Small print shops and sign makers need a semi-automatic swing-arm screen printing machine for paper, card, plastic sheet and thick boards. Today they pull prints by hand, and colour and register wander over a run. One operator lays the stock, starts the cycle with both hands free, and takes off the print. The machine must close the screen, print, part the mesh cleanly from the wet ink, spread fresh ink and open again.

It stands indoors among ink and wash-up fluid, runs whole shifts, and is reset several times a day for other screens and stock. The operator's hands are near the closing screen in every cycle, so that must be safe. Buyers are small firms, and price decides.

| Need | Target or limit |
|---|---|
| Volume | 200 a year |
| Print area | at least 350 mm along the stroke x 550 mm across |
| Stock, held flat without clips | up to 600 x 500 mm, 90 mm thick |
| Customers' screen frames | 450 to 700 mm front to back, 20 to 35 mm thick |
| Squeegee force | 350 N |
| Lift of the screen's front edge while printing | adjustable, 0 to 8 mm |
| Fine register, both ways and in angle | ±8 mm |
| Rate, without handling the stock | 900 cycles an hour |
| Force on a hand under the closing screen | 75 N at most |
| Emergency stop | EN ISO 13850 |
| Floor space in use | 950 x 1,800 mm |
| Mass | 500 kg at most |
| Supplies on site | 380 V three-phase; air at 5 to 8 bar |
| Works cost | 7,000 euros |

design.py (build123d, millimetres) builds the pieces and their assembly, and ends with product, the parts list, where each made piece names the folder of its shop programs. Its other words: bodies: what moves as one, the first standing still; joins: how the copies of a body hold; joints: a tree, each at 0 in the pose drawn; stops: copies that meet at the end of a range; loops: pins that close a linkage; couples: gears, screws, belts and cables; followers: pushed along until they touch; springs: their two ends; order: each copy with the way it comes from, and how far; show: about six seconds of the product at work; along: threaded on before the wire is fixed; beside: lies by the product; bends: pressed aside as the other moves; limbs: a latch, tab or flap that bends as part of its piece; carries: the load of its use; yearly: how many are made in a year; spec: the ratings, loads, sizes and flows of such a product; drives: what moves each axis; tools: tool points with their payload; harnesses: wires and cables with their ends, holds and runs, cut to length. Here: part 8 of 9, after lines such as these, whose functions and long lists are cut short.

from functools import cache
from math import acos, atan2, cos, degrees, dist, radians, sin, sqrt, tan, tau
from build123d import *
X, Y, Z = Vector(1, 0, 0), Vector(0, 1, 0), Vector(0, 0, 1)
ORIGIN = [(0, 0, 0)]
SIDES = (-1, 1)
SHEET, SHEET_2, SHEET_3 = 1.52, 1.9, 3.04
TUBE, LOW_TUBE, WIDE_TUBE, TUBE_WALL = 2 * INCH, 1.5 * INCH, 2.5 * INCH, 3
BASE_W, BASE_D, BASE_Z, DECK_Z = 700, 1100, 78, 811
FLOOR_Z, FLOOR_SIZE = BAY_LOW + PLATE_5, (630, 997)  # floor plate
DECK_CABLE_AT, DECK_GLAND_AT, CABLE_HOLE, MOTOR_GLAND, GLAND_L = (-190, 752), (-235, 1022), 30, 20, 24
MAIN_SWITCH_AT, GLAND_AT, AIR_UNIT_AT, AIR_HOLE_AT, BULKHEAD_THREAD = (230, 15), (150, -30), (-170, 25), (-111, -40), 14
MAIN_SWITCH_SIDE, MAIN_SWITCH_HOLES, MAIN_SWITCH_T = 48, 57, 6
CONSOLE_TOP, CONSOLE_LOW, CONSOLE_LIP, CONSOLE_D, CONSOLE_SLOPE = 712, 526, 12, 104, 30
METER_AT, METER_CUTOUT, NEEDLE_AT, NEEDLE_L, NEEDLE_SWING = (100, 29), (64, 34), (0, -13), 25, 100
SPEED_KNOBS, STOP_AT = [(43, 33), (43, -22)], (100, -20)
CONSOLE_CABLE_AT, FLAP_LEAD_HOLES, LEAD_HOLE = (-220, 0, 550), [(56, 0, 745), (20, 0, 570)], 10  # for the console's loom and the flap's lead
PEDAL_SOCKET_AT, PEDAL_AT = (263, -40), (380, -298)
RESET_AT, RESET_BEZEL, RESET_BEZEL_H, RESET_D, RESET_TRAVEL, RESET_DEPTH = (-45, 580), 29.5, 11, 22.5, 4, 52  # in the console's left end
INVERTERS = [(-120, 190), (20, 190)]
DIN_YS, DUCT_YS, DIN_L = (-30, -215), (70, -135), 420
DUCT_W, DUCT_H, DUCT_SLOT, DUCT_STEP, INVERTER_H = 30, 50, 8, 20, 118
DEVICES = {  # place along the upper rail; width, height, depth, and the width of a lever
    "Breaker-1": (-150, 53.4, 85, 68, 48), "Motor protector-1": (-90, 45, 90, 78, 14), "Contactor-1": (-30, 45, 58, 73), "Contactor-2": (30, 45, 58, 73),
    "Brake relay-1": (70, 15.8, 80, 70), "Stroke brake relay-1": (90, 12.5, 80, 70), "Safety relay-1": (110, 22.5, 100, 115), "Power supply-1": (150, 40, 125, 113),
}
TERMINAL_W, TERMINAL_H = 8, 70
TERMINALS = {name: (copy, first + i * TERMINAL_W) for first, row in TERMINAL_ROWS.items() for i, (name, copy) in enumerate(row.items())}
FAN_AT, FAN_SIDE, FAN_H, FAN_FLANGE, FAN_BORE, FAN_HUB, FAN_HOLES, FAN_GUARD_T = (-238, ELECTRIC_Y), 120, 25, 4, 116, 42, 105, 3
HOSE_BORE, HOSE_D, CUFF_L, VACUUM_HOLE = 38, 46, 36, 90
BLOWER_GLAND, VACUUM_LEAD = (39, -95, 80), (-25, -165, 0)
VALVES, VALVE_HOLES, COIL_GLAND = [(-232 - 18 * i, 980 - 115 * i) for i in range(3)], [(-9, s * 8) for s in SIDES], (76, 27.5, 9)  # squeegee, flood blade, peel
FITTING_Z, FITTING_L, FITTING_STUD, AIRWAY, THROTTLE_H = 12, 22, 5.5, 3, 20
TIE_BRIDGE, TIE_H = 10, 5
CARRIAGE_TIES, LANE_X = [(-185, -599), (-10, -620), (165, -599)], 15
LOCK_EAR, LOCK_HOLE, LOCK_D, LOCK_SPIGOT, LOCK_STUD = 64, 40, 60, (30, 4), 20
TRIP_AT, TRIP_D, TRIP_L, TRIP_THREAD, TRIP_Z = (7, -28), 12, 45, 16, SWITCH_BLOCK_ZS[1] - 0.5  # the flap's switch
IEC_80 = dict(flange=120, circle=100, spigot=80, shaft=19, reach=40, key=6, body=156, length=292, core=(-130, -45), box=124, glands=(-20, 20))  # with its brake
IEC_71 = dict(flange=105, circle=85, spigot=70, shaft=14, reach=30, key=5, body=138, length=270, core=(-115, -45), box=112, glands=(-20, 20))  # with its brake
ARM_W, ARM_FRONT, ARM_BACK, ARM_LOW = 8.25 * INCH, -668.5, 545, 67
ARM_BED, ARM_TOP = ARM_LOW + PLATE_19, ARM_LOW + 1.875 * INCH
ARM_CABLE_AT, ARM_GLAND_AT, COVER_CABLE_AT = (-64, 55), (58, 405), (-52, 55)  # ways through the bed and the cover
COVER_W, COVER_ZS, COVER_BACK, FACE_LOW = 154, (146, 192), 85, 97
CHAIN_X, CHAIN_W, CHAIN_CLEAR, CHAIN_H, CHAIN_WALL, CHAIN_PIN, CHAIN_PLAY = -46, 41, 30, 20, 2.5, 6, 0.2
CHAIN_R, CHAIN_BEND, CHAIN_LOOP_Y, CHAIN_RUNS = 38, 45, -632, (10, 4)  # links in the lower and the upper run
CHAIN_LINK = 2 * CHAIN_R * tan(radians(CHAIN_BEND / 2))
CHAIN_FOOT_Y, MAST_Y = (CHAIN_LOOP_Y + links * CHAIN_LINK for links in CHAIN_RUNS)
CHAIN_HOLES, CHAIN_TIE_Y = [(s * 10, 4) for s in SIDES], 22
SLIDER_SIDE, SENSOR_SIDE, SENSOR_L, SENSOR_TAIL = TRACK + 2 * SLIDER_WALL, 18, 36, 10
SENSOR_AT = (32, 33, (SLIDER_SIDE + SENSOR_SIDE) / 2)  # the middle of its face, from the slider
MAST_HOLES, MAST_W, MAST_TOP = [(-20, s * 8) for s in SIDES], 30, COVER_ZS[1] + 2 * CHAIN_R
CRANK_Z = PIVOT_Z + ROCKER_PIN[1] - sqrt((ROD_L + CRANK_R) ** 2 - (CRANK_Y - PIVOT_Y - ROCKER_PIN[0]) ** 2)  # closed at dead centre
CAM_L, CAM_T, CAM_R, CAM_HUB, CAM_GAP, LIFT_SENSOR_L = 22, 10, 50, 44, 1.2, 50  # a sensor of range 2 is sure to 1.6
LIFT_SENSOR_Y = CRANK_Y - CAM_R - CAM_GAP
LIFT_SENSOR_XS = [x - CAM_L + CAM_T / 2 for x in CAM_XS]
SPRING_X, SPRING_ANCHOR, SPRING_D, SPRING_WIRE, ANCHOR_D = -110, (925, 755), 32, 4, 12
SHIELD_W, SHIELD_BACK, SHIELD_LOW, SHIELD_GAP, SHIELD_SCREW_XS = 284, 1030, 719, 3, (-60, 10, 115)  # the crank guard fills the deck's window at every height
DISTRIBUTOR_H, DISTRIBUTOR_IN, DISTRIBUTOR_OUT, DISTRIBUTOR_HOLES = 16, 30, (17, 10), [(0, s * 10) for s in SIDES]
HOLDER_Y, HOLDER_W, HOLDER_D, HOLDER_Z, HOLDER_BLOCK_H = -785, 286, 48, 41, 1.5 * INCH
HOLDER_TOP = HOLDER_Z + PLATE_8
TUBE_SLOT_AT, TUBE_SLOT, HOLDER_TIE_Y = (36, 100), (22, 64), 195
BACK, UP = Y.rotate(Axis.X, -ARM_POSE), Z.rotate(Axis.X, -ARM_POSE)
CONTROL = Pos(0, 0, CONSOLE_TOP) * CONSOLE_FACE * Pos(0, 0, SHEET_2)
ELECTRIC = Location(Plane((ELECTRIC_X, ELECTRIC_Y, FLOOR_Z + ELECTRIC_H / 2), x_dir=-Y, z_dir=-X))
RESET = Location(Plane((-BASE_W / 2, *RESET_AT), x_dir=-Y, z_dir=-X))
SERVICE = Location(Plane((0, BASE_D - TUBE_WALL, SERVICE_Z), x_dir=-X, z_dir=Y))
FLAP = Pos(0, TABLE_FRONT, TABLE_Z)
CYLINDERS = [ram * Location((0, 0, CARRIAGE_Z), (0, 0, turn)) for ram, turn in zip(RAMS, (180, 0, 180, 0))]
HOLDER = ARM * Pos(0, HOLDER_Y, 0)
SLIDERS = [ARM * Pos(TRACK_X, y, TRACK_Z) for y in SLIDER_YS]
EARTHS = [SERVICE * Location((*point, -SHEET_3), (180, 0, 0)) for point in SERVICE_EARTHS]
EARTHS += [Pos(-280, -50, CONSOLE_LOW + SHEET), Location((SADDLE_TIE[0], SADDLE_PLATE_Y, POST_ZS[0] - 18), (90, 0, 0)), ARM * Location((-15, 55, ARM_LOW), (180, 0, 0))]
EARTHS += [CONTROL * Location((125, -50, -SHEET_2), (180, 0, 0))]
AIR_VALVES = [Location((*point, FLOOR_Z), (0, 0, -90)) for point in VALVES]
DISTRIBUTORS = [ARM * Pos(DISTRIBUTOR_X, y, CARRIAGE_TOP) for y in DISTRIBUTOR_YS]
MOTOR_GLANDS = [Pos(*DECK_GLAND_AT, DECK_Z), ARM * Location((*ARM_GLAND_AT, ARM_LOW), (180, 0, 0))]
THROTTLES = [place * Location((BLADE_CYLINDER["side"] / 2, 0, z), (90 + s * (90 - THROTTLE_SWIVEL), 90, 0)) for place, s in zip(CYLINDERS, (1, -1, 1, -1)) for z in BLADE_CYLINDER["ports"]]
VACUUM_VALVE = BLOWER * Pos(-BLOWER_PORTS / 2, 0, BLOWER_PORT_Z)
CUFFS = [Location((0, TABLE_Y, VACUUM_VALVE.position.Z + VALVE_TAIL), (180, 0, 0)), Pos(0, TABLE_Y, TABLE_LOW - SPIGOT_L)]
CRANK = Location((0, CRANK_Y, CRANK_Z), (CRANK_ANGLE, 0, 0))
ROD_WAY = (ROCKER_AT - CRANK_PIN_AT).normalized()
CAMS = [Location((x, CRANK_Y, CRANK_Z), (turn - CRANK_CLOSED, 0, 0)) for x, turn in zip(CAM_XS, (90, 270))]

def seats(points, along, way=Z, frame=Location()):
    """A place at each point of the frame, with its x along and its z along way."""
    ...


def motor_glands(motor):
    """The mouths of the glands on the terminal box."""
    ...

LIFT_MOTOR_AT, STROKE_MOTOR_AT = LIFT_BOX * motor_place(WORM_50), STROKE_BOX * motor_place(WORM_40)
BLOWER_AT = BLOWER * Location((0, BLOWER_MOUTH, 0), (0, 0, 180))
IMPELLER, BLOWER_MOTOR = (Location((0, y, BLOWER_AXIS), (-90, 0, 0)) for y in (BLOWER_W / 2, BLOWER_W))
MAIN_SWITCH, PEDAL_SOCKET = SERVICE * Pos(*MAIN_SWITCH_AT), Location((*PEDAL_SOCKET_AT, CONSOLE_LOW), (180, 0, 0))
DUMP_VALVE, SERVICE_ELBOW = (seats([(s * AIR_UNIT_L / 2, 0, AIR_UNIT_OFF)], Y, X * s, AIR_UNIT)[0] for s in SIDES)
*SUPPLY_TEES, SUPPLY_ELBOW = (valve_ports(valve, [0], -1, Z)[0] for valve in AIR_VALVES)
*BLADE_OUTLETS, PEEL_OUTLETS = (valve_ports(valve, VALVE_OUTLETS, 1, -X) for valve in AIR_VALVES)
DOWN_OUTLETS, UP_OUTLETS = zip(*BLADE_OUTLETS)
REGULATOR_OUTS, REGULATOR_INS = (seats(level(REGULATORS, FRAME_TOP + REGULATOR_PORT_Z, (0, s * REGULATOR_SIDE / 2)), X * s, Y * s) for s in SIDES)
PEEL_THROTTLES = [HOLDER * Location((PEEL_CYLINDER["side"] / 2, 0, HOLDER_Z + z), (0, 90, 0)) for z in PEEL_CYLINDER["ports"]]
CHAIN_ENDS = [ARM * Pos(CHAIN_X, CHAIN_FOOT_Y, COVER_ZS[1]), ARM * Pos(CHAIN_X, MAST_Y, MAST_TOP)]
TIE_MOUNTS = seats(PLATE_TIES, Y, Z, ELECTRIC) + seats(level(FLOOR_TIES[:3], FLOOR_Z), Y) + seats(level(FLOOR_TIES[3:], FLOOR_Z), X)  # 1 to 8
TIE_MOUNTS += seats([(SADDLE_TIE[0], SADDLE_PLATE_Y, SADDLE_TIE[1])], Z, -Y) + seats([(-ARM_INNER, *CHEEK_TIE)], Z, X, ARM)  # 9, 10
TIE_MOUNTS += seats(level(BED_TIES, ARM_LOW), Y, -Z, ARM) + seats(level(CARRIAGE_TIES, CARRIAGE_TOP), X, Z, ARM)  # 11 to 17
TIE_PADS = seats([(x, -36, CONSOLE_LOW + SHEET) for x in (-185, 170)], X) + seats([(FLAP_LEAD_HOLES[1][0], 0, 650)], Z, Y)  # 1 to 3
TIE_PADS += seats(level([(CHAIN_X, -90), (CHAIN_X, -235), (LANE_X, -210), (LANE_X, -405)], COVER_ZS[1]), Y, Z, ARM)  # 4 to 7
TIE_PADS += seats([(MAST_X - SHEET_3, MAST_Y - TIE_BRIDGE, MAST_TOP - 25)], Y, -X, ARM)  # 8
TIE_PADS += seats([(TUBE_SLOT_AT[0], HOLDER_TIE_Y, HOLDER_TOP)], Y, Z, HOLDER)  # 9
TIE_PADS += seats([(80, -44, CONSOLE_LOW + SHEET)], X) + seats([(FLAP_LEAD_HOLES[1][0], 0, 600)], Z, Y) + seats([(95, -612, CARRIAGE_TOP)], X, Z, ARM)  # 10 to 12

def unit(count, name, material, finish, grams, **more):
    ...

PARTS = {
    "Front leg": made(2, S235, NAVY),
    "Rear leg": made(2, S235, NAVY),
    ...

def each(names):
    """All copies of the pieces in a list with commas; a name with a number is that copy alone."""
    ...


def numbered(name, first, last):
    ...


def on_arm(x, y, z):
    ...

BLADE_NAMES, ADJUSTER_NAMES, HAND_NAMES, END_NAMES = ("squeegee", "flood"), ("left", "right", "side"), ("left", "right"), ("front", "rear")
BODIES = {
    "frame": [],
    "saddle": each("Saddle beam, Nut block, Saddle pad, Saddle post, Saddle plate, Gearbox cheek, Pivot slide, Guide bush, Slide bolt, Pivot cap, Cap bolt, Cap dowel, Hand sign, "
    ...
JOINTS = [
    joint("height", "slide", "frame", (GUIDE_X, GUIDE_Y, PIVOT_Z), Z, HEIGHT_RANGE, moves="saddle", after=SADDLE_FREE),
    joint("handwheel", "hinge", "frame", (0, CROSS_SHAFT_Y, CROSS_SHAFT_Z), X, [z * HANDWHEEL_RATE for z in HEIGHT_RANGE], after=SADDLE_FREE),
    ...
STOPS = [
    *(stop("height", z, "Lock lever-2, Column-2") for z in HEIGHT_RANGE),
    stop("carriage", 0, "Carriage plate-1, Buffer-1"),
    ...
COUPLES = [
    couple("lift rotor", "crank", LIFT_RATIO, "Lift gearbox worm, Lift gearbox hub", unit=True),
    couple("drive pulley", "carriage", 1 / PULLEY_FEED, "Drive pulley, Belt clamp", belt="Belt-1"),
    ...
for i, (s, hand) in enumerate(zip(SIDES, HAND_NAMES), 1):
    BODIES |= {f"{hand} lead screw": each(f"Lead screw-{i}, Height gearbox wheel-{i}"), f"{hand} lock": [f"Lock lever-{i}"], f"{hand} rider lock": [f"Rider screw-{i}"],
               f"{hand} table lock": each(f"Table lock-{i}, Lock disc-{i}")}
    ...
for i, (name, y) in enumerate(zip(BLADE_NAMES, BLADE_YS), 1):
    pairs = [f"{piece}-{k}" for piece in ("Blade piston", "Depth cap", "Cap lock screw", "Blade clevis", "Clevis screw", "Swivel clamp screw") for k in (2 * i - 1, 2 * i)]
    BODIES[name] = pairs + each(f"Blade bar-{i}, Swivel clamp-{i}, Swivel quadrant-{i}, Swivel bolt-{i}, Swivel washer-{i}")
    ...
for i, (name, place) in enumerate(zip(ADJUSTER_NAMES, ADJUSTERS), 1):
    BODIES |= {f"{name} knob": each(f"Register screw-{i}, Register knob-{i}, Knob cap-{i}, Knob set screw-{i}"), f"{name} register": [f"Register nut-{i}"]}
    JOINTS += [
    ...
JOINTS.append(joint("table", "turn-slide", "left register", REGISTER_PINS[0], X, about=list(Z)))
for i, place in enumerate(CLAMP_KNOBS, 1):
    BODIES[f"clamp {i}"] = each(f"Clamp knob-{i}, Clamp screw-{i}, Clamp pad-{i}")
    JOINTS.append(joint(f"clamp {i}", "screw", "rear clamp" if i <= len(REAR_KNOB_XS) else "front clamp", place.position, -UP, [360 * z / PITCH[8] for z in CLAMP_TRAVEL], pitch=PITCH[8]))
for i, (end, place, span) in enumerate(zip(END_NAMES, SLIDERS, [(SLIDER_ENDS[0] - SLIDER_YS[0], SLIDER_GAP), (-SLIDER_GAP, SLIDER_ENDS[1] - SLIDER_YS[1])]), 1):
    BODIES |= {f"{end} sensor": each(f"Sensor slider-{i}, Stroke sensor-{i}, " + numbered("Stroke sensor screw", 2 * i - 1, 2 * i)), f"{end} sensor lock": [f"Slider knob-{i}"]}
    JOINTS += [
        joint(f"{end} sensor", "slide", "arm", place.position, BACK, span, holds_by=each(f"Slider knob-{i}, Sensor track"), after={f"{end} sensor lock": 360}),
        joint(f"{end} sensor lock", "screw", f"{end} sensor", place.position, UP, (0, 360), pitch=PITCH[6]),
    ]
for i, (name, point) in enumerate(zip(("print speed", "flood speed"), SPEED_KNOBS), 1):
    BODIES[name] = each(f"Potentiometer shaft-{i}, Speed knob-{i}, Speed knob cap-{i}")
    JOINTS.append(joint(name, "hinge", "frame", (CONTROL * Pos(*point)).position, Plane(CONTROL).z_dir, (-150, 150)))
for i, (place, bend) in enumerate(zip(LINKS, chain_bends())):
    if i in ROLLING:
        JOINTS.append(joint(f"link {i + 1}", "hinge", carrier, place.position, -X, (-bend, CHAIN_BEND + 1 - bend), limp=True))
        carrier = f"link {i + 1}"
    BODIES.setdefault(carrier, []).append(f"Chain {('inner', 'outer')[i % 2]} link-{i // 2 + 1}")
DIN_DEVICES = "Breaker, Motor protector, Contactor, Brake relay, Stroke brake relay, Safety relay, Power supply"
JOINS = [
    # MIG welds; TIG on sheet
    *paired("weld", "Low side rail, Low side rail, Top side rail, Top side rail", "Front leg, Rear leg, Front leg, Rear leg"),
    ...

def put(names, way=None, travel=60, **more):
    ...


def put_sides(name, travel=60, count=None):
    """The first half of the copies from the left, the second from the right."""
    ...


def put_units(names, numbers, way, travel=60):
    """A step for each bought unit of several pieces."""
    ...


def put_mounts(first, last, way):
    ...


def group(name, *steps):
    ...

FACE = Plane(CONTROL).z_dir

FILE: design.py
CABINET_STEPS = [
    put("Fan, Fan rotor", -X, 200), put("Fan guard", Z), put("Fan screw", Z), put("Fan filter", -Z),
    group("electrics", put("Electrical plate"), put("Inverter, DIN rail, Wire duct", -X), put("Inverter screw, DIN rail screw", -X, 170), put(DIN_DEVICES, -X, 170),
          *(put(copy, -X, 170) for copy, _ in TERMINALS.values()), put("Rail end stop", -X, 170), *put_mounts(1, 3, -X)),
    put("@electrics", X, 720), put("Electrical plate screw-1, Electrical plate screw-2", Z), put("Electrical plate screw-3, Electrical plate screw-4", -Z),
    put("Blower mount", Z), put("Blower, Blower motor, Blower impeller", X, 500), put("Blower screw", Z, 18), put("Vacuum valve", -Y, 400),
    put("Blower silencer", -Y, 400), put("Exhaust elbow", -Y, 400), put("Relief valve", path=[X * -20, Y * -400]), put("Hose cuff-1", Z), put("Hose clip-1", Z),
    put("Main switch, Main switch handle", Y, 80), put("Main switch screw, Mains gland, Bulkhead union", Y), put("Gland nut, Bulkhead nut", -Y),
    put("Air service unit, Air unit bowl, Air unit knob, Air unit gauge", Y), put("Air unit screw", Y, 90),
    put("Dump valve", X), put("Air inlet", X), put("Service elbow", -X),
    *(step for i, (supply, outlets) in enumerate((("Supply tee-1", "Valve elbow-2, Valve elbow-8"), ("Supply tee-2", "Valve elbow-3, Valve elbow-9"), ("Valve elbow-1", "Air elbow")), 1) for step in (
        group(f"air valve {i}", put(f"Air valve-{i}, Air valve ends-{i}, Air valve coil-{i}"), put(numbered("Valve silencer", 2 * i - 1, 2 * i), -X), put(supply, -X), put(outlets, X)),
        put(f"@air valve {i}", Z))),
    *(step for i in (1, 2) for step in (
        group(f"regulator {i}", put(f"Regulator-{i}, Regulator gauge-{i}"), put(f"Valve elbow-{i + 3}", -Y), put(f"Valve elbow-{i + 5}", Y)), put(f"@regulator {i}", path=[Z * -120, X * -300]))),
    put("Valve screw, Regulator nut", Z),
]
TABLE_STEPS = [
    put("Side adjuster block, Bar spacer", -Y), put("Adjuster bar", -Y), put("Adjuster bar screw", path=[Y * 110, Z * -200, X * 700]), put("Register nut", Z),
    *(step for i, seat, way in zip((1, 2, 3), each("Register boss, Side register boss"), (-Y, -Y, X)) for step in (
        put(f"Register screw-{i}", way), put(seat, way), put(f"Boss screw-{2 * i - 1}, Boss screw-{2 * i}", way), put(f"Register knob-{i}", way), put(f"Knob cap-{i}", way))),
    put("Knob set screw", -Z, 25),
    group("flap", put("Safety flap"), put("Flap lug", -Z)),
    group("table", put("Table bottom"), put("Front edge bar, Rear edge bar, Table rib", Z), put("Side edge bar", Z), put("Table top", Z), put("Hose spigot", -Z),
          put("Switch block", -Y), put("Switch block screw, Switch cover", -Y), put("Switch cover screw", -Y), put("Flap switch, Flap plunger", -Z), put("Flap switch nut", -Z),
          put("Flap spring", Z), put("@flap", Z), put("Flap pin", X, 400)),
    put("@table", Z, 100), put("Hose cuff-2", -Z), put("Hose clip-2", -Z),
    *(step for i in (1, 2) for step in (
        group(f"hold down {i}", put(f"Hold down stud-{i}"), put(f"Hold down disc-{i}", -Z), put(f"Hold down nut-{i}", -Z)), put(f"@hold down {i}", path=[Z * -200, X * 700]))),
    put("Table spring", path=[(X + Y) * -20, Z * -200, X * 700]),
]
HEIGHT_STEPS = [
    *put_units("Height gearbox, Height gearbox wheel, Height gearbox worm", (1, 2), Z), put("Height gearbox screw", Z),
    put("Cross shaft", X, 750), put("Worm set screw", Z),
    group("saddle", put("Saddle beam"), *put_sides("Nut block"), put("Saddle pad", -Y), put("Saddle post", Y), put("Post cap", Z), put("Saddle rib", -Y), put("Saddle plate", Y), put("Gearbox cheek", Y),
          put("Earth stud-4", -Y), *put_mounts(9, 9, -Y), put("Pivot slide", -Y), put("Slide bolt", Y), put("Grease nipple-1", X, 20), put("Grease nipple-2", -X, 20), put("Guide bush-1, Guide bush-2", -Z), put("Guide bush-3, Guide bush-4", Z),
          *put_units("Lead screw, Lead nut", (1, 2), -Z, 300), put("Lead nut screw", -Z), put("Spring anchor-1", -X)),
    put("@saddle", Z, 320), put("Lift sensor, Earth washer-4", -Y), put("Lift sensor nut, Earth nut-4", -Y), *put_sides("Lock shoe"),
    *(step for i, s in enumerate(SIDES, 1) for step in (group(f"column {i}", put(f"Column foot-{i}"), put(f"Column-{i}", Z), put(f"Column cap-{i}", Z)), put(f"@column {i}", X * s, 200))),
    put(numbered("Column bolt", 1, 4), path=[Z * 40, X * -200]), put(numbered("Column bolt", 5, 8), path=[Z * 40, X * 200]),
    put("Guide rod", Z, 380), put("Column top", Z), put("Screw bush, Column top screw, Guide rod screw", Z), *put_sides("Lever washer"), *put_sides("Lock lever"), *put_sides("Handwheel"), put("Handwheel set screw", Z),
]
LIFT_STEPS = [
    group("lift drive", put("Lift gearbox, Lift gearbox hub, Lift gearbox worm"), put("Lift motor, Lift motor shaft", -Z), put("Lift motor bolt", Z, 22)),
    put("@lift drive", path=[X * 10, Z * -100, Y * 400]), put("Lift gearbox screw", -X),
    group("crank", put("Crank shaft"), put("Crank", X), put("Crank key", Plane(CRANK).z_dir)), put("@crank", X, 500),
    *(step for i, cam in enumerate(CAMS, 1) for step in (put(f"Lift cam-{i}", -X), put(f"Cam set screw-{i}", -Plane(cam).z_dir, 15))),
]
ARM_STEPS = [
    group("stroke drive", put("Stroke gearbox, Stroke gearbox hub, Stroke gearbox worm"), put("Stroke motor, Stroke motor shaft", BACK), put("Stroke motor bolt", -BACK, 21),
          put("Motor bridge", -UP), put("Stroke gearbox screw", -UP),
          group("pulley shaft", put("Pulley shaft"), put("Pulley key, Pulley seat key", -BACK), put("Drive pulley", -UP), put("Pulley set screw", BACK)),
          put("@pulley shaft", -UP, 120), put("Pulley circlip", UP)),

    group("arm", put("Arm bed"), *put_sides("Arm side"), put("Arm nose", -BACK), put("Arm tail", BACK), put("Pivot cheek, Rocker lug, Spring lug", -UP),
          put("Arm keel", -UP), put("Pivot shaft", X, 500), *put_sides("Pivot hub", 260), put("Hub screw-1, Hub screw-3", UP, 30), put("Hub screw-2, Hub screw-4", -BACK),
          *put_sides("Outrigger"), put("Tension lug, Track ear", UP), put("Earth stud-5", -UP), put("Spring anchor-2", -X), put("Cable bush", UP),
          put("Motor gland-2, Earth washer-5", -UP), put("Earth nut-5", -UP), *put_mounts(10, 10, X), *put_mounts(11, 14, -UP),
          *(put(f"Rail-{i}, Rail block-{2 * i - 1}, Rail block-{2 * i}", UP) for i in (1, 2)),
          put(f"{numbered('Rail screw', 4, 11)}, {numbered('Rail screw', 15, 22)}", UP),
          put(f"{numbered('Rail screw', 1, 3)}, {numbered('Rail screw', 12, 14)}", UP, aside={name: BACK * 240 for name in each("Rail block")}),
          put("Buffer-1, Buffer-2", BACK, 8.5),
          put("Belt", UP), put("@stroke drive", UP, 170), put("Bridge bolt", UP), put("Idler pulley, Idler bearing", UP), put("Idler bolt", UP),  # both pulleys drop into the slack belt
          *(put(f"Tension screw-{i}", path=[BACK * 27, X * s * 300]) for i, s in enumerate(SIDES, 1)),
          put("Nip guard", UP), put("Nip guard screw", UP, aside={name: BACK * 240 for name in each("Rail block")}),
          group("tie bar", put("Tie bar"), put("Buffer-3, Buffer-4", -BACK)), put("@tie bar", UP), put("Tie bar screw", UP), *put_sides("Pivot bush", 110),
          *(step for i, s in enumerate(SIDES, 1) for step in (
              group(f"hanger {i}", put(f"Hanger post-{i}"), put(f"Hanger stud-{i}", -UP), put(f"Hanger block-{i}", -UP, 120), put(f"Hanger nut-{i}", -UP),
                    put(f"Hanger nut-{i + 2}", -UP), put(f"Hanger eye-{i}, Hanger eye ball-{i}", -UP)),
              put(f"@hanger {i}", X * s))),
          put("Tie screw", UP), put("Hanger set screw", BACK), *put_sides("Holder way"), *put_sides("Way screw")),
    put("@arm", path=[Y * -40, Z * 420]), put("Pivot cap", -Y, 25), put("Cap bolt, Cap dowel", -Y), put("Hand sign", -Y, 20),
    group("rod", put("Connecting rod"), put("Rod nut", -ROD_WAY), put("Left hand rod nut", ROD_WAY), put("Rod end, Rod end ball", -ROD_WAY), put("Left hand rod end, Left hand rod end ball", ROD_WAY)),
    put("@rod", path=[X * 40, Z * -330, X * 400]), put("Rod end spacer-1", path=[Z * -50, X * 400]), put("Rod end spacer-2", path=[Y * 60, X * 400]),
    put("Rod end bolt", X), put("Balance spring", Y, 50), put("Crank guard", path=[Z * 100, Y * 300]), put("Crank guard screw", Z, 20), *put_sides("Brush strip", 20),
]
HEAD_STEPS = [
    group("carriage", put("Carriage plate"), put("Stop sleeve", UP), put("Carriage cheek, Belt clamp", -UP), put("Cheek screw", UP),
          *put_units("Blade cylinder, Blade piston", range(1, 5), -UP, 200), put("Cylinder screw", UP, 140), put("Depth cap", UP, 70), put("Blade clevis", -UP),
          *put_sides("Cap lock screw", 20), put("Distributor, Tie pad-12", UP), put("Distributor screw", UP), *put_mounts(15, 17, UP),
          *(step for i, place in enumerate(CYLINDERS, 1) for step in put_units("Speed valve, Speed valve needle", (2 * i - 1, 2 * i), Plane(place).x_dir))),
    put("@carriage", UP, 260), put("Block screw", UP), put("Cover post", UP),
    group("squeegee", put("Blade holder-1"), put("Squeegee", -BACK), put("Squeegee strap", -BACK), put(numbered("Squeegee screw", 1, 5), -BACK)),
    group("flood", put("Blade holder-2"), put("Flood blade", BACK), put(numbered("Flood blade screw", 1, 5), BACK)),
    *(step for i, (s, name) in enumerate(zip(SIDES, BLADE_NAMES), 1) for step in (
        put(f"Blade bar-{i}", -UP), put(f"Clevis screw-{2 * i - 1}, Clevis screw-{2 * i}", BACK * s), put(f"Swivel clamp-{i}", -UP),
        put(f"Swivel clamp screw-{2 * i - 1}, Swivel clamp screw-{2 * i}", -UP), put(f"Swivel quadrant-{i}", -UP), put(f"@{name}", -UP),
        put(f"Swivel washer-{i}", X * -s), put(f"Swivel bolt-{i}", X * -s, 80), put(f"Angle washer-{i}", X * s), put(f"Angle screw-{i}", X * s))),
    group("cover", put("Arm cover"), put("Cover face", -BACK), put("Chain nut", -UP),
          put(f"Panel grommet-1, {numbered('Tie pad', 4, 7)}", UP)),
    put("@cover", UP, 200), put("Face screw", -BACK), put("Cover screw", UP), put("Flag post", UP, 150), put("Chain mast", path=[BACK * 150, UP * 200]), put("Bracket screw", UP),
    put("Chain inner link, Chain outer link, Chain end", path=[UP * 8, X * 50, UP * 150]), put("Chain screw, Chain end screw", UP), put("Tie pad-8", -X),
    put("Sensor flag", UP), put("Flag screw", X, 20),
    group("guard", put("Gear guard"), put("Guard face", -BACK)), put("@guard", UP, 180),
    group("track", put("Sensor track"), put("Sensor slider-1", -BACK, 80), put("Sensor slider-2", BACK, 310), put("Slider knob, Stroke sensor, Track stop", UP), put("Stroke sensor screw", UP)),
    put("@track", UP, 130), put("Track screw-1", -BACK), put("Track screw-2", path=[BACK * 130, X * 200]),
    group("hood", put("Motor hood"), put("Hood face", -BACK)), put("@hood", UP, 180), *put_sides("Hood screw"),
]
SCREEN_STEPS = [
    group("rear clamp", put("Rear clamp"), put("Clamp ear", BACK), put("Ear screw", -BACK), put("Ear bush-1, Ear bush-3", -X), put("Ear bush-2, Ear bush-4", X),
          put("Hanger fork", UP, 80), *put_sides("Ear pin", 70),
          put(numbered("Clamp pad", 1, 4), -BACK), *put_units("Clamp knob, Clamp screw", range(1, 5), UP)),
    *(put(f"Eye spacer-{i}", path=[BACK * 5, X * s * 100]) for i, s in enumerate(SIDES, 1)), put("@rear clamp", path=[UP * -42, X * 800]), put("Eye bolt", -BACK),
    *(put(f"Holder rider-{i}", path=[BACK * 250, X * s * 200]) for i, s in enumerate(SIDES, 1)),
    group("holder", put("Holder beam"), put("Drop guide", -UP), put("Holder screw, Tie pad-9", UP), put("Drop bush", -UP), *put_sides("Bush screw"),
          group("peel cylinder", put("Peel cylinder, Peel piston"), *put_units("Speed valve, Speed valve needle", (9, 10), X)), put("@peel cylinder", -UP), put("Peel cylinder screw", UP),
          put("Peel yoke", UP), put("Yoke screw", UP), put("Drop rod", UP, 170), put("Drop nut", UP), put("Drop lock screw", BACK)),
    put("@holder", -BACK, 160), *(put(name, path=[UP * -36, BACK * 160, X * 600]) for name in ("Beam washer", "Beam screw", "Rider screw")),
    group("front clamp", put("Front clamp"), put("Hinge lug", UP), put("Hinge screw", UP), put("Drop post", UP), *put_sides("Hinge pin"),
          put("Clamp pad-5, Clamp pad-6", BACK), *put_units("Clamp knob, Clamp screw", (5, 6), UP)),
    put("@front clamp", -UP, 90), put("Post screw", -BACK), put("Lock disc", Z, 45), *(put(f"Table lock-{i}", path=[Z * (LOCK_STUD + 2), X * s * 250]) for i, s in enumerate(SIDES, 1)),
]
SKIN_STEPS = [
    group("controller", put("Control board"), put("Display", FACE)),
    group("controls", put("Control plate"), put("Earth stud-6", -FACE), put("Earth washer-6", -FACE), put("Earth nut-6", -FACE),
          put("Board standoff", FACE), put("Control overlay", FACE), put("Key mat", -FACE), put("@controller", -FACE), put("Board screw", -FACE),
          put("Meter, Meter dial, Meter needle", FACE), put("Emergency stop, Emergency stop button", FACE), put("Switch nut-1", -FACE),
          *put_units("Potentiometer, Potentiometer shaft", (1, 2), -FACE), put("Potentiometer nut", FACE),
          *put_units("Speed knob, Speed knob cap", (1, 2), FACE)),
    group("console", put("Console"), put("Earth stud-3", Z, 20), put("Left console end", -X), put("Console end", X), put("Console strap", Y), put("Console nut", -FACE, 10),
          put("Reset switch, Reset button", -X), put("Reset nut", X), put("Reset contact", X),
          put("Pedal socket", -Z), put("Socket nut, Earth washer-3, Tie pad-1, Tie pad-2, Tie pad-10", Z, 20), put("Earth nut-3", Z, 20)),
    put("Front panel", path=[Y * 72, X * 720]), put("Panel washer", Y), put("Panel nut", Y),
    group("apron", put("Apron"), put("Apron grommet, Lead grommet", -Y), put("Tie pad-3, Tie pad-11", Y)), put("@apron", -Y, 200),
    put("@console", -Y, 200), put("Console screw", Y, 70),
    put("@controls", FACE), put("Control plate screw", FACE, 20), put("Pedal plug", -Z), put("Pedal base, Pedal tread", Z),
    group("rear panel", put("Rear panel"), put("Blade hook", Y)),
    put("Duct lid", -X, 170), *put_sides("Side panel"), put("@rear panel", Y), *put_sides("Panel screw", count=8), put(numbered("Panel screw", 9, 12), Y),
    group("long squeegee", put("Long blade holder-1"), put("Long squeegee", Z), put("Long squeegee strap", Z), put(numbered("Squeegee screw", 6, 16), Z)),
    group("long flood", put("Long blade holder-2"), put("Long flood blade", Z), put(numbered("Flood blade screw", 6, 16), Z)),
    *(put(f"@long {name}", path=[Z * 12, Y * 200]) for name in BLADE_NAMES),
]


#
# Mains, 380 V 3 N PE, 2.05 kW, 5 A: gland, main switch, breaker C10. The console carries none of it: its meter reads the stroke inverter's 10 V speed output.
#   Contactor 1, which the safety relay drops, feeds both inverters and the brake relay: lift motor 2 A, stroke motor 1.1 A, brake 0.2 A.
#   The motor protector and contactor 2 feed the blower, 2.2 A.
# 24 V 5 A, from the rail supply: control board, safety relay, contactor 1 and fan (0.17 A).
#   Through contactor 1's fourth contact: contactor 2, vacuum valve (0.75 A), three air valves (0.13 A each) and the stroke motor's brake (0.85 A).
#   Each of the safety relay's two channels runs through an NC contact of the emergency stop and one of the flap's switch. Either drops contactor 1 and takes
#   the torque off both inverters: both brakes set, the blower stops, the table is vented and the air valves spring back, whatever the board does.
#   The relay's start loop runs through the reset button and contactor 1's NC contact: it stays off until it is reset, and if the contactor has welded.
#   After a reset nothing moves until the start key is pressed, which first opens the arm.
#   Each inverter releases its motor's brake only while that motor is driven: the lift's by the brake relay, the stroke's by a solid-state relay with a suppressor.
#   The board switches to ground the inverters' inputs, contactor 2 and the four valves.
#   It reads two lift sensors, two stroke sensors (NC: a broken lead stops the stroke), contactor 1's fourth contact, the pedal and two potentiometers.
# Air, 5 to 8 bar: dump valve, service unit, three spring-return valves. Valves 1 and 2 each lower a blade through its regulator, and hold it up
#   at rest; valve 3 works the peel cylinder through two throttles, and holds it down at rest.

PHASES, EARTH = ("brown", "black", "grey"), "green-yellow"
MAINS_WIRE, EARTH_WIRE, CONTROL_WIRE = "1.5 mm2 black", f"1.5 mm2 {EARTH}", "0.5 mm2 blue"
BRAKE_CABLE = ("2x0.5 robot cable", 5)
MOTOR_CABLE, SENSOR_CABLE, COIL_CABLE = ("4x0.75 screened robot cable", 6.9), ("3x0.25 robot cable", 4.3), ("2x0.5 cable", 5)
TUBE_6, TUBE_4 = ("black PU hose 6x4", 6), ("black PU hose 4x2.5", 4)
END_LENGTHS = {"ferrule": 5, "ring M6": 11, "solder": 1}
FLAP_PLUG, FLAP_PLUG_AT = "Micro-Fit 2x2", Vector(-10, -58, CONSOLE_LOW + 12)  # on the console's floor


def point_of(frame, *point):
    return (frame * Pos(*point)).position


def way_of(frame, way):
    return point_of(frame, *way) - frame.position


class Harness(dict):
    """Ends and holds are given in the frame of what carries them."""

    def __init__(self, name, after):
        super().__init__(name=name, after=after, ends={}, holds={}, runs=[], wires=[], cables=[])
        self.points = {}

    def end(self, name, on, by, frame, at, out, row=None, **more):
        self["ends"][name] = {"on": on, "by": by, "at": point_of(frame, *at), "out": way_of(frame, out), **({"row": way_of(frame, row)} if row else {}), **more}
        self.points[name] = point_of(frame, *at) + way_of(frame, out) * END_LENGTHS.get(by, 0)

    def fitting(self, name, on, frame, way=Y):
        self.end(name, on, "fitting", frame, Z * FITTING_Z + way * FITTING_L, way)

    def socket(self, *refs, **more):
        self["ends"] |= {ref: {"board": "Control board-1", "ref": ref, "keyed": "label", **more} for ref in refs}

    def hold(self, name, at, along, frame=Location(), **more):
        self.points[name] = point_of(frame, *at)
        self["holds"][name] = {"at": self.points[name], "along": way_of(frame, along), **more}

    def mount(self, name, number, d):
        self.hold(name, (TIE_BRIDGE, 0, TIE_H + d / 2), X, TIE_MOUNTS[number - 1], tie=f"Tie mount-{number}")

    def pad(self, name, number, d):
        self.hold(name, (TIE_BRIDGE, 0, TIE_H + d / 2), X, TIE_PADS[number - 1], tie=f"Tie pad-{number}")

    def run(self, *via, **more):
        self["runs"].append({"via": list(via), **more})

    def dress(self, *via, **more):
        """Bent by hand along its points, and cut to their length."""
        points = [self.points[stop] if isinstance(stop, str) else Vector(stop) for stop in via]
        self.run(via[0], round(sum((b - a).length for a, b in zip(points, points[1:]))), *via[1:], dressed=True, **more)

    def net(self, name, size, amps, *chains):
        """Each chain lists the pins that wires join in turn."""
        self["wires"] += [[name, a, b, size, amps] for chain in chains for a, b in zip(chain.split(), chain.split()[1:])]

    def cable(self, kind, start, end, *cores):
        """Cores (net, colour, amps) join like pins."""
        cores = [[net, str(pin), str(pin), colour, amps] for pin, (net, colour, amps) in enumerate(cores, 1)]
        self["cables"].append({"kind": kind[0], "d": kind[1], "from": start, "to": end, **({"cores": cores} if cores else {})})

    def terminal(self, name, side=-1):
        """The cabinet's wires come from above, the machine's cables from below."""
        copy, x = TERMINALS[name]
        self.end(name, copy, "ferrule", ELECTRIC, (x, DIN_YS[1] + side * TERMINAL_H / 2, 28), Y * side, Z, pitch=9, fitted_in_place=True)

    def field(self, name, kind, cores, *unit):
        """The cable from a terminal to a motor, valve or sensor."""
        self.terminal(name)
        self.end(f"{name}_unit", unit[0], "lead", *unit[1:])
        self.cable(kind, name, f"{name}_unit", *cores)

    def earth(self, name, number, out):
        self.end(name, f"Earth stud-{number}", "ring M6", Location(), point_of(EARTHS[number - 1], 0, 0, 1), out, way_of(EARTHS[number - 1], Z))


def motor_cores(name, amps):
    return [(f"{name}_{phase}", colour, amps) for phase, colour in zip("UVW", PHASES)] + [("PE", EARTH, 0)]


def sensor_cores(net):
    return [("+24V_F", "brown", 0.02), (net, "black", 0.01), ("GND", "blue", 0.01)]


def coil_cores(net, amps, feed="SAFE"):
    return [(feed, "brown", amps), (net, "blue", amps)]


def on_plate(x, y, z):
    return point_of(ELECTRIC, x, y, z)


def supply_harness():
    h = Harness("Supply", "Gland nut-1")
    gland = SERVICE * Pos(*GLAND_AT)
    h["ends"]["mains"] = {"by": "open", "at": point_of(gland, 0, 0, 70), "out": -Y}
    h["ends"]["strip"] = {"by": "strip", "at": point_of(gland, 0, 0, -20), "along": -Y}
    h.end("switch", "Main switch-1", "ferrule", MAIN_SWITCH, (-MAIN_SWITCH_SIDE / 2, 0, -37), -X, Z, pitch=12)
    h.earth("stud", 1, -X)
    h.hold("gland", (0, 0, 15), Z, gland, by="Mains gland-1")
    h.run("mains", 55, "gland", 35, "strip")
    h.run("strip", 85, "switch", cover="sleeve")
    h.run("strip", 120, point_of(gland, -25, -35, -32), "stud")  # the earth core lets go last
    cores = [(f"L{i}", colour, 5) for i, colour in enumerate(PHASES, 1)] + [("N", "blue", 1), ("PE", EARTH, 0)]
    h.cable(("5x1.5 cable", 8.8), "mains", "strip", *cores)
    for pin, (net, colour, amps) in enumerate(cores, 1):
        h.net(net, f"1.5 mm2 {colour}", amps, f"strip.{pin} " + ("stud.1" if net == "PE" else f"switch.{pin}"))
    return h


def cabinet_harness():
    h = Harness("Cabinet", "Console screw-1")
    slots = [{-DIN_L / 2: [], DIN_L / 2: []}, {DIN_L / 2: []}]  # for each duct, the ends whose wires leave it at a place
    for name, (copy, (x, width, height, *_)), pins in zip(("F1", "F2", "K1", "K2", "K3", "K5", "K4", "G1"), DEVICES.items(), (3, 3, 6, 5, 3, 2, 5, 4)):
        for duct, side, end in ((0, 1, "top"), (1, -1, "low")):
            h.end(f"{name}{end}", copy, "ferrule", ELECTRIC, (x, DIN_YS[0] + side * height / 2, 35), Y * side, X, pitch=round(width / pins, 1))
            slots[duct].setdefault(x, []).append((f"{name}{end}", -side))
    for i, (x, y) in enumerate(INVERTERS, 1):
        for end, shift, z in (("in", -30, 65), ("out", 10, 65), ("io", 30, 85), ("relay", -10, 85)):
            h.end(f"U{i}{end}", f"Inverter-{i}", "ferrule", ELECTRIC, (x + shift, y - INVERTER_H / 2, z), -Y, X, pitch=7.6)
            slots[0].setdefault(x + shift, []).append((f"U{i}{end}", 1))
    for name, (_, x) in TERMINALS.items():
        h.terminal(name, 1)
        slots[1].setdefault(x // DUCT_STEP * DUCT_STEP + DUCT_STEP // 2, []).append((name, -1))
    for i, (y, places) in enumerate(zip(DUCT_YS, slots), 1):
        xs = sorted(places)
        for k, x in enumerate(xs):
            h.hold(f"duct{i}_{k}", (x, y, 35), X, ELECTRIC)
            for end, side in places[x]:
                h.dress(f"duct{i}_{k}", on_plate(x, y + side * (DUCT_W / 2 + 5), 35), end)
        h.run(f"duct{i}_0", *(stop for k in range(1, len(xs)) for stop in (xs[k] - xs[k - 1], f"duct{i}_{k}")), **{"in": f"Wire duct-{i}"})
    upper, lower = (f"duct{i}_{len(places) - 1}" for i, places in enumerate(slots, 1))
    h.mount("link", 3, 18)
    h.run(upper, 145, "link", 80, lower, cover="ties")

    h.end("Q1", "Main switch-1", "ferrule", MAIN_SWITCH, (MAIN_SWITCH_SIDE / 2, 0, -37), X, Z, pitch=12)
    h.earth("frame", 2, -Z)
    h.hold("feed", (-280, 1010, 630), Y)
    h.run("Q1", 120, "feed")
    h.run("frame", 100, "feed")
    h.run("feed", 330, on_plate(-DIN_L / 2 - 45, DUCT_YS[0], 40), "duct1_0", cover="spiral")

    h.socket("J1", "J2", "J3", "J4")
    h.end("stop", "Emergency stop-1", "ferrule", CONTROL, (*STOP_AT, -44), -Z, X, pitch=4.5)
    h.end("reset", "Reset contact-1", "ferrule", RESET, (0, 0, -RESET_DEPTH), -Z, Y, pitch=26)
    h["ends"]["flap"] = {"by": FLAP_PLUG, "at": FLAP_PLUG_AT, "out": -X, "mates": "Flap.plug"}
    h.end("meter", "Meter-1", "ferrule", CONTROL, (METER_AT[0] + METER_CUTOUT[0] / 2, METER_AT[1], -26), X, Y, pitch=16)
    h.earth("console", 3, X)
    h.earth("controls", 6, -X)
    h.pad("desk", 1, 12)
    h.hold("entry", Vector(CONSOLE_CABLE_AT) - Y * 10, Y)
    h.run(upper, 330, Vector(CONSOLE_CABLE_AT) + Y * TUBE, "entry", cover="spiral")
    h.run("entry", 82, point_of(EARTHS[2], 30, 0, 3), "console")
    h.run("entry", 100, "reset")
    h.run("entry", 58, "desk")
    last = "desk"
    for end, x in (("J1", -145), ("J2", -115), ("J3", -75), ("J4", -45), ("stop", 60)):
        h.hold(f"to_{end}", (x, -30, CONSOLE_LOW + 16), X)
        h.dress(last, last := f"to_{end}", cover="ties")
        h.run(last, 75, end)
    h.run(last, 150, "meter")
    h.run("to_J3", 70, "flap")
    h.run(last, 115, "controls")

    for i, phase in enumerate("UVW", 1):
        h.net(f"1L{i}", MAINS_WIRE, 5, f"Q1.{i} F1top.{i}")
        h.net(f"2L{i}", MAINS_WIRE, 5, f"F1low.{i} F2top.{i} K1top.{i}")
        h.net(f"3L{i}", MAINS_WIRE, 3, f"K1low.{i} U2in.{i} U1in.{i}")
        h.net(f"4L{i}", MAINS_WIRE, 2.2, f"F2low.{i} K2top.{i}")
        for name, source, amps in (("blower", "K2low", 2.2), ("lift", "U1out", 2), ("stroke", "U2out", 1.1)):
            h.net(f"{name.upper()}_{phase}", "0.75 mm2 black", amps, f"{source}.{i} {name}.{i}")
    h.net("2L1", MAINS_WIRE, 0.6, "F1low.1 G1low.1")
    h.net("3L1", MAINS_WIRE, 0.2, "K1low.1 K3low.1")
    h.net("BRAKE_L", MAINS_WIRE, 0.2, "K3low.2 brake.1")
    h.net("1N", "1.5 mm2 blue", 0.8, "Q1.4 G1low.2 brake.2")
    h.net("PE", EARTH_WIRE, 0, "frame.1 saddle.1", "controls.1 console.1 arm.1", "U1out.4 lift.4", "U2out.4 stroke.4", "G1low.3 blower.4")  # the rail joins the earth terminals
    h.net("+24V", "0.5 mm2 red", 2.4, "J1.1 G1top.1 fan.1", "K4top.1 G1top.2 K1top.4 K4low.1")
    h.net("+24V_F", "0.5 mm2 red", 0.1, "J2.10 K3top.1 K5top.1", "J4.6 rear.1 front.1 shut.1 open.1")
    h.net("GND", "0.5 mm2 white", 2, "J1.2 G1top.3 fan.2 hold.2", "G1top.4 K4top.2 K1top.5 U2relay.2 U1relay.2", "J3.3 U1io.4 U2io.4 meter.2", "J4.7 rear.3 front.3 shut.3 open.3")
    h.net("VACUUM", CONTROL_WIRE, 0.75, "J2.9 vacuum.2")
    h.net("SAFE", CONTROL_WIRE, 2.1, "J4.5 K1low.4 K2low.5 K5low.1 vacuum.1 peel.1 flood.1 squeegee.1")
    h.net("STROKE_BRAKE", CONTROL_WIRE, 0.85, "K5low.2 hold.1")
    for net, chain in {
        "LIFT_RUN": "J2.1 U1io.1", "LIFT_BACK": "J2.2 U1io.2", "LIFT_10V": "J3.1 U1io.3", "PRINT": "J2.3 U2io.1", "FLOOD": "J2.4 U2io.2", "STROKE_10V": "J3.2 U2io.3", "SPEED_10V": "U2io.5 meter.1",
        "BRAKE": "U1relay.1 K3top.2", "RELEASE": "U2relay.1 K5top.2", "FLOOD_DOWN": "J2.5 flood.2", "BLOWER": "J2.6 K2top.5", "SQUEEGEE_DOWN": "J2.7 squeegee.2", "PEEL": "J2.8 peel.2",
        "ARM_OPEN": "J4.1 open.2", "ARM_SHUT": "J4.2 shut.2", "FRONT_END": "J4.3 front.2", "REAR_END": "J4.4 rear.2",
        "S11": "K4top.3 stop.1", "FLAP_1": "stop.2 flap.1", "S12": "flap.2 K4top.4", "S21": "K4low.3 stop.3", "FLAP_2": "stop.4 flap.3", "S22": "flap.4 K4low.4",
        "S33": "K4top.5 reset.1", "START_LOOP": "reset.2 K1top.6", "S34": "K1low.6 K4low.5", "DRIVES_ON": "K4low.2 K1low.5 U2io.6 U1io.5",
    }.items():
        h.net(net, CONTROL_WIRE, 0.15, chain)
    return h


def blower_harness():
    h = Harness("Blower", "Valve screw-1")
    h.field("blower", ("4x0.75 cable", 6.5), motor_cores("BLOWER", 2.2), "Blower motor-1", BLOWER_AT * BLOWER_MOTOR, Vector(BLOWER_GLAND) + X * GLAND_L, X)
    h.field("vacuum", COIL_CABLE, coil_cores("VACUUM", 0.75), "Vacuum valve-1", VACUUM_VALVE, VACUUM_LEAD, -X)
    h.mount("floor", 6, 10)
    h.run("blower", 150, "floor", 430, "blower_unit")
    h.run("vacuum", 160, "floor", 275, "vacuum_unit")
    return h


def fan_harness():
    h = Harness("Fan", "Valve screw-1")
    h.field("fan", ("2x0.34 cable", 4.2), [("+24V", "red", 0.17), ("GND", "black", 0.17)], "Fan-1", Pos(*FAN_AT, FLOOR_Z), (35, -FAN_SIDE / 2, FAN_H - FAN_FLANGE / 2), -Y)
    h.run("fan", 70, "fan_unit")
    return h


def saddle_harness():
    h = Harness("Saddle", "Crank guard screw-1")
    motor, brake = motor_glands(IEC_80)
    h.field("lift", MOTOR_CABLE, motor_cores("LIFT", 2), "Lift motor-1", LIFT_MOTOR_AT, motor, -Z)
    h.field("brake", ("2x1.0 robot cable", 6), [("BRAKE_L", "brown", 0.2), ("1N", "blue", 0.2)], "Lift motor-1", LIFT_MOTOR_AT, brake, -Z)
    for i, (name, x, length) in enumerate(zip(("shut", "open"), LIFT_SENSOR_XS, (110, 122)), 1):
        h.field(name, SENSOR_CABLE, sensor_cores(f"ARM_{name.upper()}"), f"Lift sensor-{i}", Location(), (x, LIFT_SENSOR_Y - LIFT_SENSOR_L, CRANK_Z), -Y)
        h.run("plate", length, f"{name}_unit")
    h.terminal("saddle")
    h.earth("stud", 4, -Z)
    h.net("PE", f"{EARTH_WIRE} flex", 0, "saddle.1 stud.1")
    h.mount("floor", 5, 14)
    h.mount("plate", 9, 8)
    for i, name in enumerate(("lift", "brake", "saddle", "open", "shut")):
        h.run(name, 116 + i * TERMINAL_W, "floor")
    h.run("floor", 435, "lift_unit")
    h.run("floor", 450, "brake_unit")
    h.run("floor", 620, "plate", cover="spiral")
    h.run("plate", 58, "stud")
    return h


def stroke_harness():
    h = Harness("Stroke motor", "Crank guard screw-1")
    brake, motor = motor_glands(IEC_71)
    h.field("stroke", MOTOR_CABLE, motor_cores("STROKE", 1.1), "Stroke motor-1", STROKE_MOTOR_AT, motor, -Z)
    h.field("hold", BRAKE_CABLE, [("STROKE_BRAKE", "brown", 0.85), ("GND", "blue", 0.85)], "Stroke motor-1", STROKE_MOTOR_AT, brake, -Z)
    h.mount("floor", 4, MOTOR_CABLE[1] + BRAKE_CABLE[1])
    for i, (name, place) in enumerate(zip(("deck", "bed"), MOTOR_GLANDS), 1):
        h.hold(name, (0, 0, 15), Z, place, by=f"Motor gland-{i}")
    h.hold("fork", (0, 0, -37), Z, MOTOR_GLANDS[1])
    for name, low, high in (("stroke", 335, 108), ("hold", 345, 70)):
        h.run(name, low, (-196, 770, FLOOR_Z + 6), "floor")
        h.run("fork", high, f"{name}_unit")
    h.run("floor", 740, "deck", 455, (SPRING_X, SHIELD_BACK + 25, DECK_Z + 120), "bed", 52, "fork")  # behind the balance spring
    return h


def arm_harness():
    h = Harness("Arm", "Post screw-1")
    h.terminal("arm")
    h.earth("stud", 5, -X)
    h.net("PE", f"{EARTH_WIRE} flex", 0, "arm.1 stud.1")
    for i, name in enumerate(END_NAMES, 1):
        h.field(name, SENSOR_CABLE, sensor_cores(f"{name.upper()}_END"), f"Stroke sensor-{i}", SLIDERS[i - 1], Vector(SENSOR_AT) - X * (SENSOR_L + SENSOR_TAIL), -X)
        h.fitting(f"regulator{i}", f"Valve elbow-{i + 3}", REGULATOR_OUTS[i - 1])
        h.fitting(f"raise{i}", f"Valve elbow-{i + 7}", UP_OUTLETS[i - 1])
        for k, source in enumerate((f"regulator{i}", f"raise{i}"), 2 * i - 1):
            h.end(f"distributor{k}", f"Distributor-{k}", "fitting", DISTRIBUTORS[k - 1], (0, 0, DISTRIBUTOR_IN), Z)
            h.cable(TUBE_6, source, f"distributor{k}")
        h.fitting(f"valve{i}", f"Air elbow-{i}", PEEL_OUTLETS[i - 1])
        h.fitting(f"peel{i}", f"Speed valve-{i + 8}", PEEL_THROTTLES[i - 1])
        h.cable(TUBE_4, f"valve{i}", f"peel{3 - i}")
    for name, number, d in (("low", 1, 15), ("high", 2, 19), ("cheek", 10, 19), ("bed1", 11, 8), ("bed2", 12, 8), ("bed3", 13, 8), ("bed4", 14, 8)):
        h.mount(name, number, d)
    for name, number, d in (("cover", 4, 17), ("middle", 5, 14.5), ("lane1", 6, 8.6), ("lane2", 7, 4.3), ("mast", 8, 14.5)):
        h.pad(name, number, d)
    for i, place in enumerate(CHAIN_ENDS, 1):
        h.hold(f"chain{i}", (0, CHAIN_TIE_Y, CHAIN_H / 2), -Y, place, tie=f"Chain end-{i}")
    h.pad("holder", 9, 8)

    # Up the electrical plate, and in a bow from the deck to the pivot
    for end, length in (("arm", 322), ("front", 338), ("rear", 388), ("valve1", 240), ("valve2", 240), ("raise1", 355), ("raise2", 270)):
        h.run(end, length, "low")
    h.run("low", 306, "high", cover="ties")
    h.run("regulator1", 255, "high")
    h.run("regulator2", 245, "high")
    h.run("high", 520, (*DECK_CABLE_AT, DECK_Z), "cheek", cover="spiral")
    h.run("cheek", 85, "stud")
    # Over the cover and through the drag chain to the carriage
    h.run("cheek", 345, on_arm(*ARM_CABLE_AT, ARM_BED), on_arm(*COVER_CABLE_AT, COVER_ZS[1]), "cover", cover="spiral")
    h.run("cover", 147, "middle", 71, "chain1")
    h.run("chain1", round(sum(CHAIN_RUNS) * CHAIN_LINK + 2 * CHAIN_TIE_Y + tau * CHAIN_R / 2),
          *(on_arm(CHAIN_X, CHAIN_LOOP_Y, z + CHAIN_H / 2) for z in (COVER_ZS[1], MAST_TOP)), "chain2", chain=True)
    h.run("chain2", 135, on_arm(-72, MAST_Y + 55, MAST_TOP - 5), "mast")
    for k, length in enumerate((185, 160, 135, 115), 1):
        h.run("mast", length, f"distributor{k}")
    # Flat loops on the cover follow the sliders, and one under the bed follows the holder
    lane = COVER_ZS[1] + 8
    h.run("cover", 140, "lane1", 196, "lane2")
    h.run("lane1", 425, on_arm(LANE_X + 6, -330, lane + 6), on_arm(42, -355, lane), on_arm(64, -330, lane), on_arm(42, -190, lane + 12), "rear_unit")
    h.run("lane2", 278, on_arm(LANE_X + 8, -560, lane), on_arm(45, -610, lane + 10), "front_unit")
    h.run("cheek", 178, "bed1", 115, "bed2", 115, "bed3", 78, on_arm(-35, -345, ARM_LOW - 9), "bed4")
    h.run("bed4", 372, on_arm(-14, -305, 58), on_arm(11, -280, 58), on_arm(36, -305, 58), "holder", cover="bonded")
    h.run("holder", 192, point_of(HOLDER, *TUBE_SLOT_AT, HOLDER_TOP), "peel1")
    h.run("holder", 206, point_of(HOLDER, *TUBE_SLOT_AT, HOLDER_Z), "peel2")
    return h


def valve_harness(i, name, net, length):
    h = Harness(f"Valve {i}", "Valve screw-1")
    h.field(name, COIL_CABLE, coil_cores(net, 0.13), f"Air valve coil-{i}", AIR_VALVES[i - 1], COIL_GLAND, X)
    h.run(name, length, f"{name}_unit")
    return h


def suction_harness():
    h = Harness("Suction hose", "Hose clip-1")
    for i, (name, tail, cuff) in enumerate(zip(("valve", "table"), each("Vacuum valve, Hose spigot"), CUFFS), 1):
        h.end(name, tail, "fitting", cuff, ORIGIN[0], -Z, drawn=f"Hose cuff-{i}")
    h.cable((f"grey spiral suction hose {HOSE_BORE}", HOSE_D), "valve", "table")
    h.run("valve", round((CUFFS[1].position - CUFFS[0].position).length) + 2, "table")
    return h


def tube(name, start, end):
    h = Harness(name, "Valve screw-1")
    h.fitting("from", *start)
    h.fitting("to", *end)
    h.cable(TUBE_6, "from", "to")
    return h


def air_harnesses():
    """The bulkhead union's mouths are placed as those of a swivel fitting."""
    outside, inside = (seats([(*AIR_HOLE_AT, z)], X, Y * -s, SERVICE)[0] * Pos(0, -FITTING_L, -FITTING_Z) for s, z in ((1, 14), (-1, -24)))
    feed = tube("Air feed", ("Service elbow-1", SERVICE_ELBOW), ("Bulkhead union-1", outside))
    feed.run("from", 135, "to")
    main = tube("Air main", ("Bulkhead union-1", inside), ("Supply tee-1", SUPPLY_TEES[0]))
    main.mount("right", 7, 6)
    main.mount("left", 8, 6)
    main.run("from", 650, "right", 258, "left", 73, "to")
    inlets = [*zip(each("Supply tee, Valve elbow-1"), (*SUPPLY_TEES, SUPPLY_ELBOW))]
    links = [tube(f"Valve link {i}", (*inlets[i - 1], -Y), inlets[i]) for i in (1, 2)]
    for link in links:
        link.run("from", 75, "to")
    risers = [tube(f"Regulator feed {i}", (f"Valve elbow-{i + 1}", low), (f"Valve elbow-{i + 5}", high)) for i, (low, high) in enumerate(zip(DOWN_OUTLETS, REGULATOR_INS), 1)]
    for riser, length in zip(risers, (620, 625)):
        riser.run("from", length, "to")
    return [feed, main, *links, *risers]

def blade_harness(name, side, cylinders, mounts, lengths):
    """Each distributor feeds the same port of a blade's two cylinders."""
    h = Harness(name, "@carriage")
    x, z = DISTRIBUTOR_OUT
    ties = [f"tie{number}" for number in mounts]
    for tie, number in zip(ties, mounts):
        h.mount(tie, number, 9.6)
    if len(ties) > 1:
        h.pad("middle", 12, 9.6)
        h.run(ties[0], 107, "middle", 78, ties[1], cover="ties")
    for blade, cylinder in enumerate(cylinders):
        for port in range(2):
            valve, line = 2 * cylinder - 1 + port, 2 * blade + port
            h.end(f"outlet{valve}", f"Distributor-{line + 1}", "fitting", DISTRIBUTORS[line], (side * x, 0, z), X * side)
            h.fitting(f"throttle{valve}", f"Speed valve-{valve}", THROTTLES[valve - 1])
            h.cable(TUBE_4, f"outlet{valve}", f"throttle{valve}")
            h.run(f"outlet{valve}", lengths[line], ties[0])
            h.run(ties[-1], (80, 153)[port], f"throttle{valve}")
    return h


def console_lead(name, after, ref, nets, *end):
    h = Harness(name, after)
    h.socket(ref)
    h.end("tags", end[0], "solder", *end[1:], pitch=5)
    for pin, (net, colour) in enumerate(zip(nets, ("red", "yellow", "black")), 1):
        h.net(net, f"AWG24 {colour}", 0.01, f"{ref}.{pin} tags.{pin}")
    return h


def console_harnesses():
    leads = []
    for i, (name, ref, point, length) in enumerate(zip(("Print", "Flood"), ("J6", "J7"), SPEED_KNOBS, (45, 70)), 1):
        leads.append(console_lead(f"{name} speed", "Speed knob-1", ref, ("+5V", f"{name.upper()}_SPEED", "GND"), f"Potentiometer-{i}", CONTROL, (*point, -SHEET_2 - 10), -Z, Y))
        leads[-1].run(ref, length, "tags", cover="twisted")

    socket = console_lead("Pedal socket", "Socket nut-1", "J5", ("+24V_F", "PEDAL"), "Pedal socket-1", PEDAL_SOCKET, (0, 0, -10), -Z, X)
    socket.pad("floor", 2, 2.5)
    socket.pad("board", 10, 2.5)
    socket.run("J5", 145, "board", 92, "floor", 100, "tags", cover="twisted")

    pedal = Harness("Pedal", "Pedal base-1")
    pedal.end("plug", "Pedal socket-1", "XLR 3", PEDAL_SOCKET, (0, 0, 56), Z, drawn="Pedal plug-1")
    pedal.end("pedal", "Pedal base-1", "lead", Pos(*PEDAL_AT), (0, 46, 12), Y)
    pedal.cable(("2x0.75 light grey cable", 6), "plug", "pedal", *coil_cores("PEDAL", 0.01, "+24V_F"))
    pedal.run("plug", 900, (236, -50, 272), (181, -70, 107), (85, -165, 5), (202, -125, 3), (315, -142, 3), "pedal")

    flap = Harness("Flap", "@apron")
    flap["ends"]["plug"] = {"by": FLAP_PLUG, "at": FLAP_PLUG_AT, "out": X, "mates": "Cabinet.flap", "fitted_in_place": True, "after": "Console screw-1"}
    flap.end("switch", "Flap switch-1", "lead", FLAP, (*TRIP_AT, TRIP_Z - TRIP_L), -Z)
    flap.cable(("4x0.14 robot cable", 3.5), "plug", "switch", ("FLAP_1", "brown", 0.05), ("S12", "white", 0.05), ("FLAP_2", "blue", 0.05), ("S22", "black", 0.05))
    flap.pad("apron", 3, 3.5)
    flap.pad("hole", 11, 3.5)
    flap.run("switch", 262, FLAP_LEAD_HOLES[0], "apron", 51, "hole", 130, FLAP_LEAD_HOLES[1], "plug")
    return [*leads, socket, pedal, flap]


HARNESSES = [
    supply_harness(), cabinet_harness(), *console_harnesses(), blower_harness(), fan_harness(), saddle_harness(), stroke_harness(),
    valve_harness(1, "squeegee", "SQUEEGEE_DOWN", 360), valve_harness(2, "flood", "FLOOD_DOWN", 230), valve_harness(3, "peel", "PEEL", 125),
    suction_harness(), *air_harnesses(), arm_harness(), blade_harness("Left blade tubes", -1, (1, 4), (15,), (75, 57, 57, 75)), blade_harness("Right blade tubes", 1, (2, 3), (16, 17), (100, 95, 105, 120)),
]

product = {
    "name": "Swing-arm screen printing machine 400 x 600",
    "yearly": 200,
    "pieces": {name: part if "bought" in part else {"folder": name.lower().replace(" ", "_"), **part} for name, (_, part) in PARTS.items()},
    "bodies": BODIES,
    "joins": JOINS,
    "joints": JOINTS,
    "stops": STOPS,
    "couples": COUPLES,
